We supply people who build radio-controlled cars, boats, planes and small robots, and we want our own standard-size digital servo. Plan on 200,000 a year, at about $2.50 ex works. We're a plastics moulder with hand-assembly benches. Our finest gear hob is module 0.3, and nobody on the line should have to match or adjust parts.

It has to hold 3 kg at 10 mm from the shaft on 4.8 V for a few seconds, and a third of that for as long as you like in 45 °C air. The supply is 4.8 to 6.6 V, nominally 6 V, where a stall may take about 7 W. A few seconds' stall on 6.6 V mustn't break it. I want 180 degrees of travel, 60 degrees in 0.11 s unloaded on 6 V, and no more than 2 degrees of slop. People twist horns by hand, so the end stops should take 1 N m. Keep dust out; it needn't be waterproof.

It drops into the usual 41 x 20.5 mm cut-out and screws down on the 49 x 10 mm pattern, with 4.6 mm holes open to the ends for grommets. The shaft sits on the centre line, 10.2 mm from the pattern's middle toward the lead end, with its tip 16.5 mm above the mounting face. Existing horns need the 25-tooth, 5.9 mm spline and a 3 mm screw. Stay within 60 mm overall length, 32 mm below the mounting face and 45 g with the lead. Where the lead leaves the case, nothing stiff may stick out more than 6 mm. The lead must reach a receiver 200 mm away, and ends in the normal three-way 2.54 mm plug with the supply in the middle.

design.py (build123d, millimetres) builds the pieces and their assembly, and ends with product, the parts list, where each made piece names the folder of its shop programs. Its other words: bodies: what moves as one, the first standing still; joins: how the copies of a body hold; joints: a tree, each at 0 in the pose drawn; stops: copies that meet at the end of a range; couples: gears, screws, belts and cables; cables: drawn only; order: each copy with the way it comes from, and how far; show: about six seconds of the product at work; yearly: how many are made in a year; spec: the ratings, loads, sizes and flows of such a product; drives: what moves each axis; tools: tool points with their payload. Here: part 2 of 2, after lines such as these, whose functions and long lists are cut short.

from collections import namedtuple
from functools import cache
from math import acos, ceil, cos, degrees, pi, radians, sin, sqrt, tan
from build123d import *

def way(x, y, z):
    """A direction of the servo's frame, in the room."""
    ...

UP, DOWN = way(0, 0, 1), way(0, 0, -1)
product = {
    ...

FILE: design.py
    # The case is turned over twice, and nothing in it is loose either time
    "order": [
        {"put": ["Middle case-1"]},
        {"put": ["Potentiometer-1", "Potentiometer shaft-1"], "from": DOWN, "travel": 32},
        {"put": ["Potentiometer screw-1", "Potentiometer screw-2"], "from": DOWN, "travel": 20},
        {"group": "motor", "steps": [{"put": ["Motor-1", "Motor rotor-1"]}, {"put": ["Motor pinion-1"], "from": UP, "travel": 5}]},
        {"put": ["@motor"], "from": DOWN, "travel": 25},
        # Gear side up, on a post under the potentiometer's back
        {"put": ["Motor screw-1", "Motor screw-2"], "from": UP, "travel": 12},
        {"put": ["First gear-1"], "path": [[0.6 * v for v in way(-1, 0, 0)], [10 * v for v in UP]]},
        {"put": ["Long pin-1", "Short pin-1"], "from": UP, "travel": 16},
        {"put": ["Second gear-1"], "from": UP, "travel": 14},
        {"put": ["Output gear-1"], "from": UP, "travel": 14},
        {"put": ["Third gear-1"], "from": UP, "travel": 18},
        {"group": "cover", "steps": [{"put": ["Top cover-1"]}, {"put": ["Output bush-1"], "from": DOWN, "travel": 14}]},
        {"put": ["@cover"], "from": UP, "travel": 20},
        {"put": ["Top label-1"], "from": UP, "travel": 8},
        # Gear side down. The lead comes with plug and boot on it, and all eight wires are soldered before the board goes on its pegs
        {"put": ["Control board-1"], "from": DOWN, "travel": 10},
        {"put": ["Boot-1"], "from": DOWN, "travel": 8},
        {"put": ["Plug housing-1", "Plug contact-1", "Plug contact-2", "Plug contact-3"], "from": [0, 0, 1], "travel": 10},
        {"put": ["Bottom cover-1"], "from": DOWN, "travel": 10},
        {"put": [f"Case screw-{k}" for k in (1, 4, 2, 3)], "from": DOWN, "travel": 36},
        {"put": ["Side label-1"], "from": way(0, 1, 0), "travel": 5},
    ],
    "show": [
        {"move": {"output": 90}, "seconds": 1},
        {"move": {"output": -90}, "seconds": 1.6},
        {"move": {"output": -45}, "seconds": 0.6},
        {"move": {"output": 0}, "seconds": 0.6},
        {"move": {"output": 45}, "seconds": 0.6},
        {"move": {"output": 90}, "seconds": 0.6},
        {"move": {"output": 0}, "seconds": 1},
    ],
    "spec": {"grams": 38, "volts": 6, "watts": 7,
             "loads": [{"joint": "output", "newton_metres": 0.41}],  # stalled on 6.6 V
             "work": [{"drive": "rotor", "by": "motor", "out": "output", "travel": 180, "newtons": 340, "rated": 3.3}]},
}
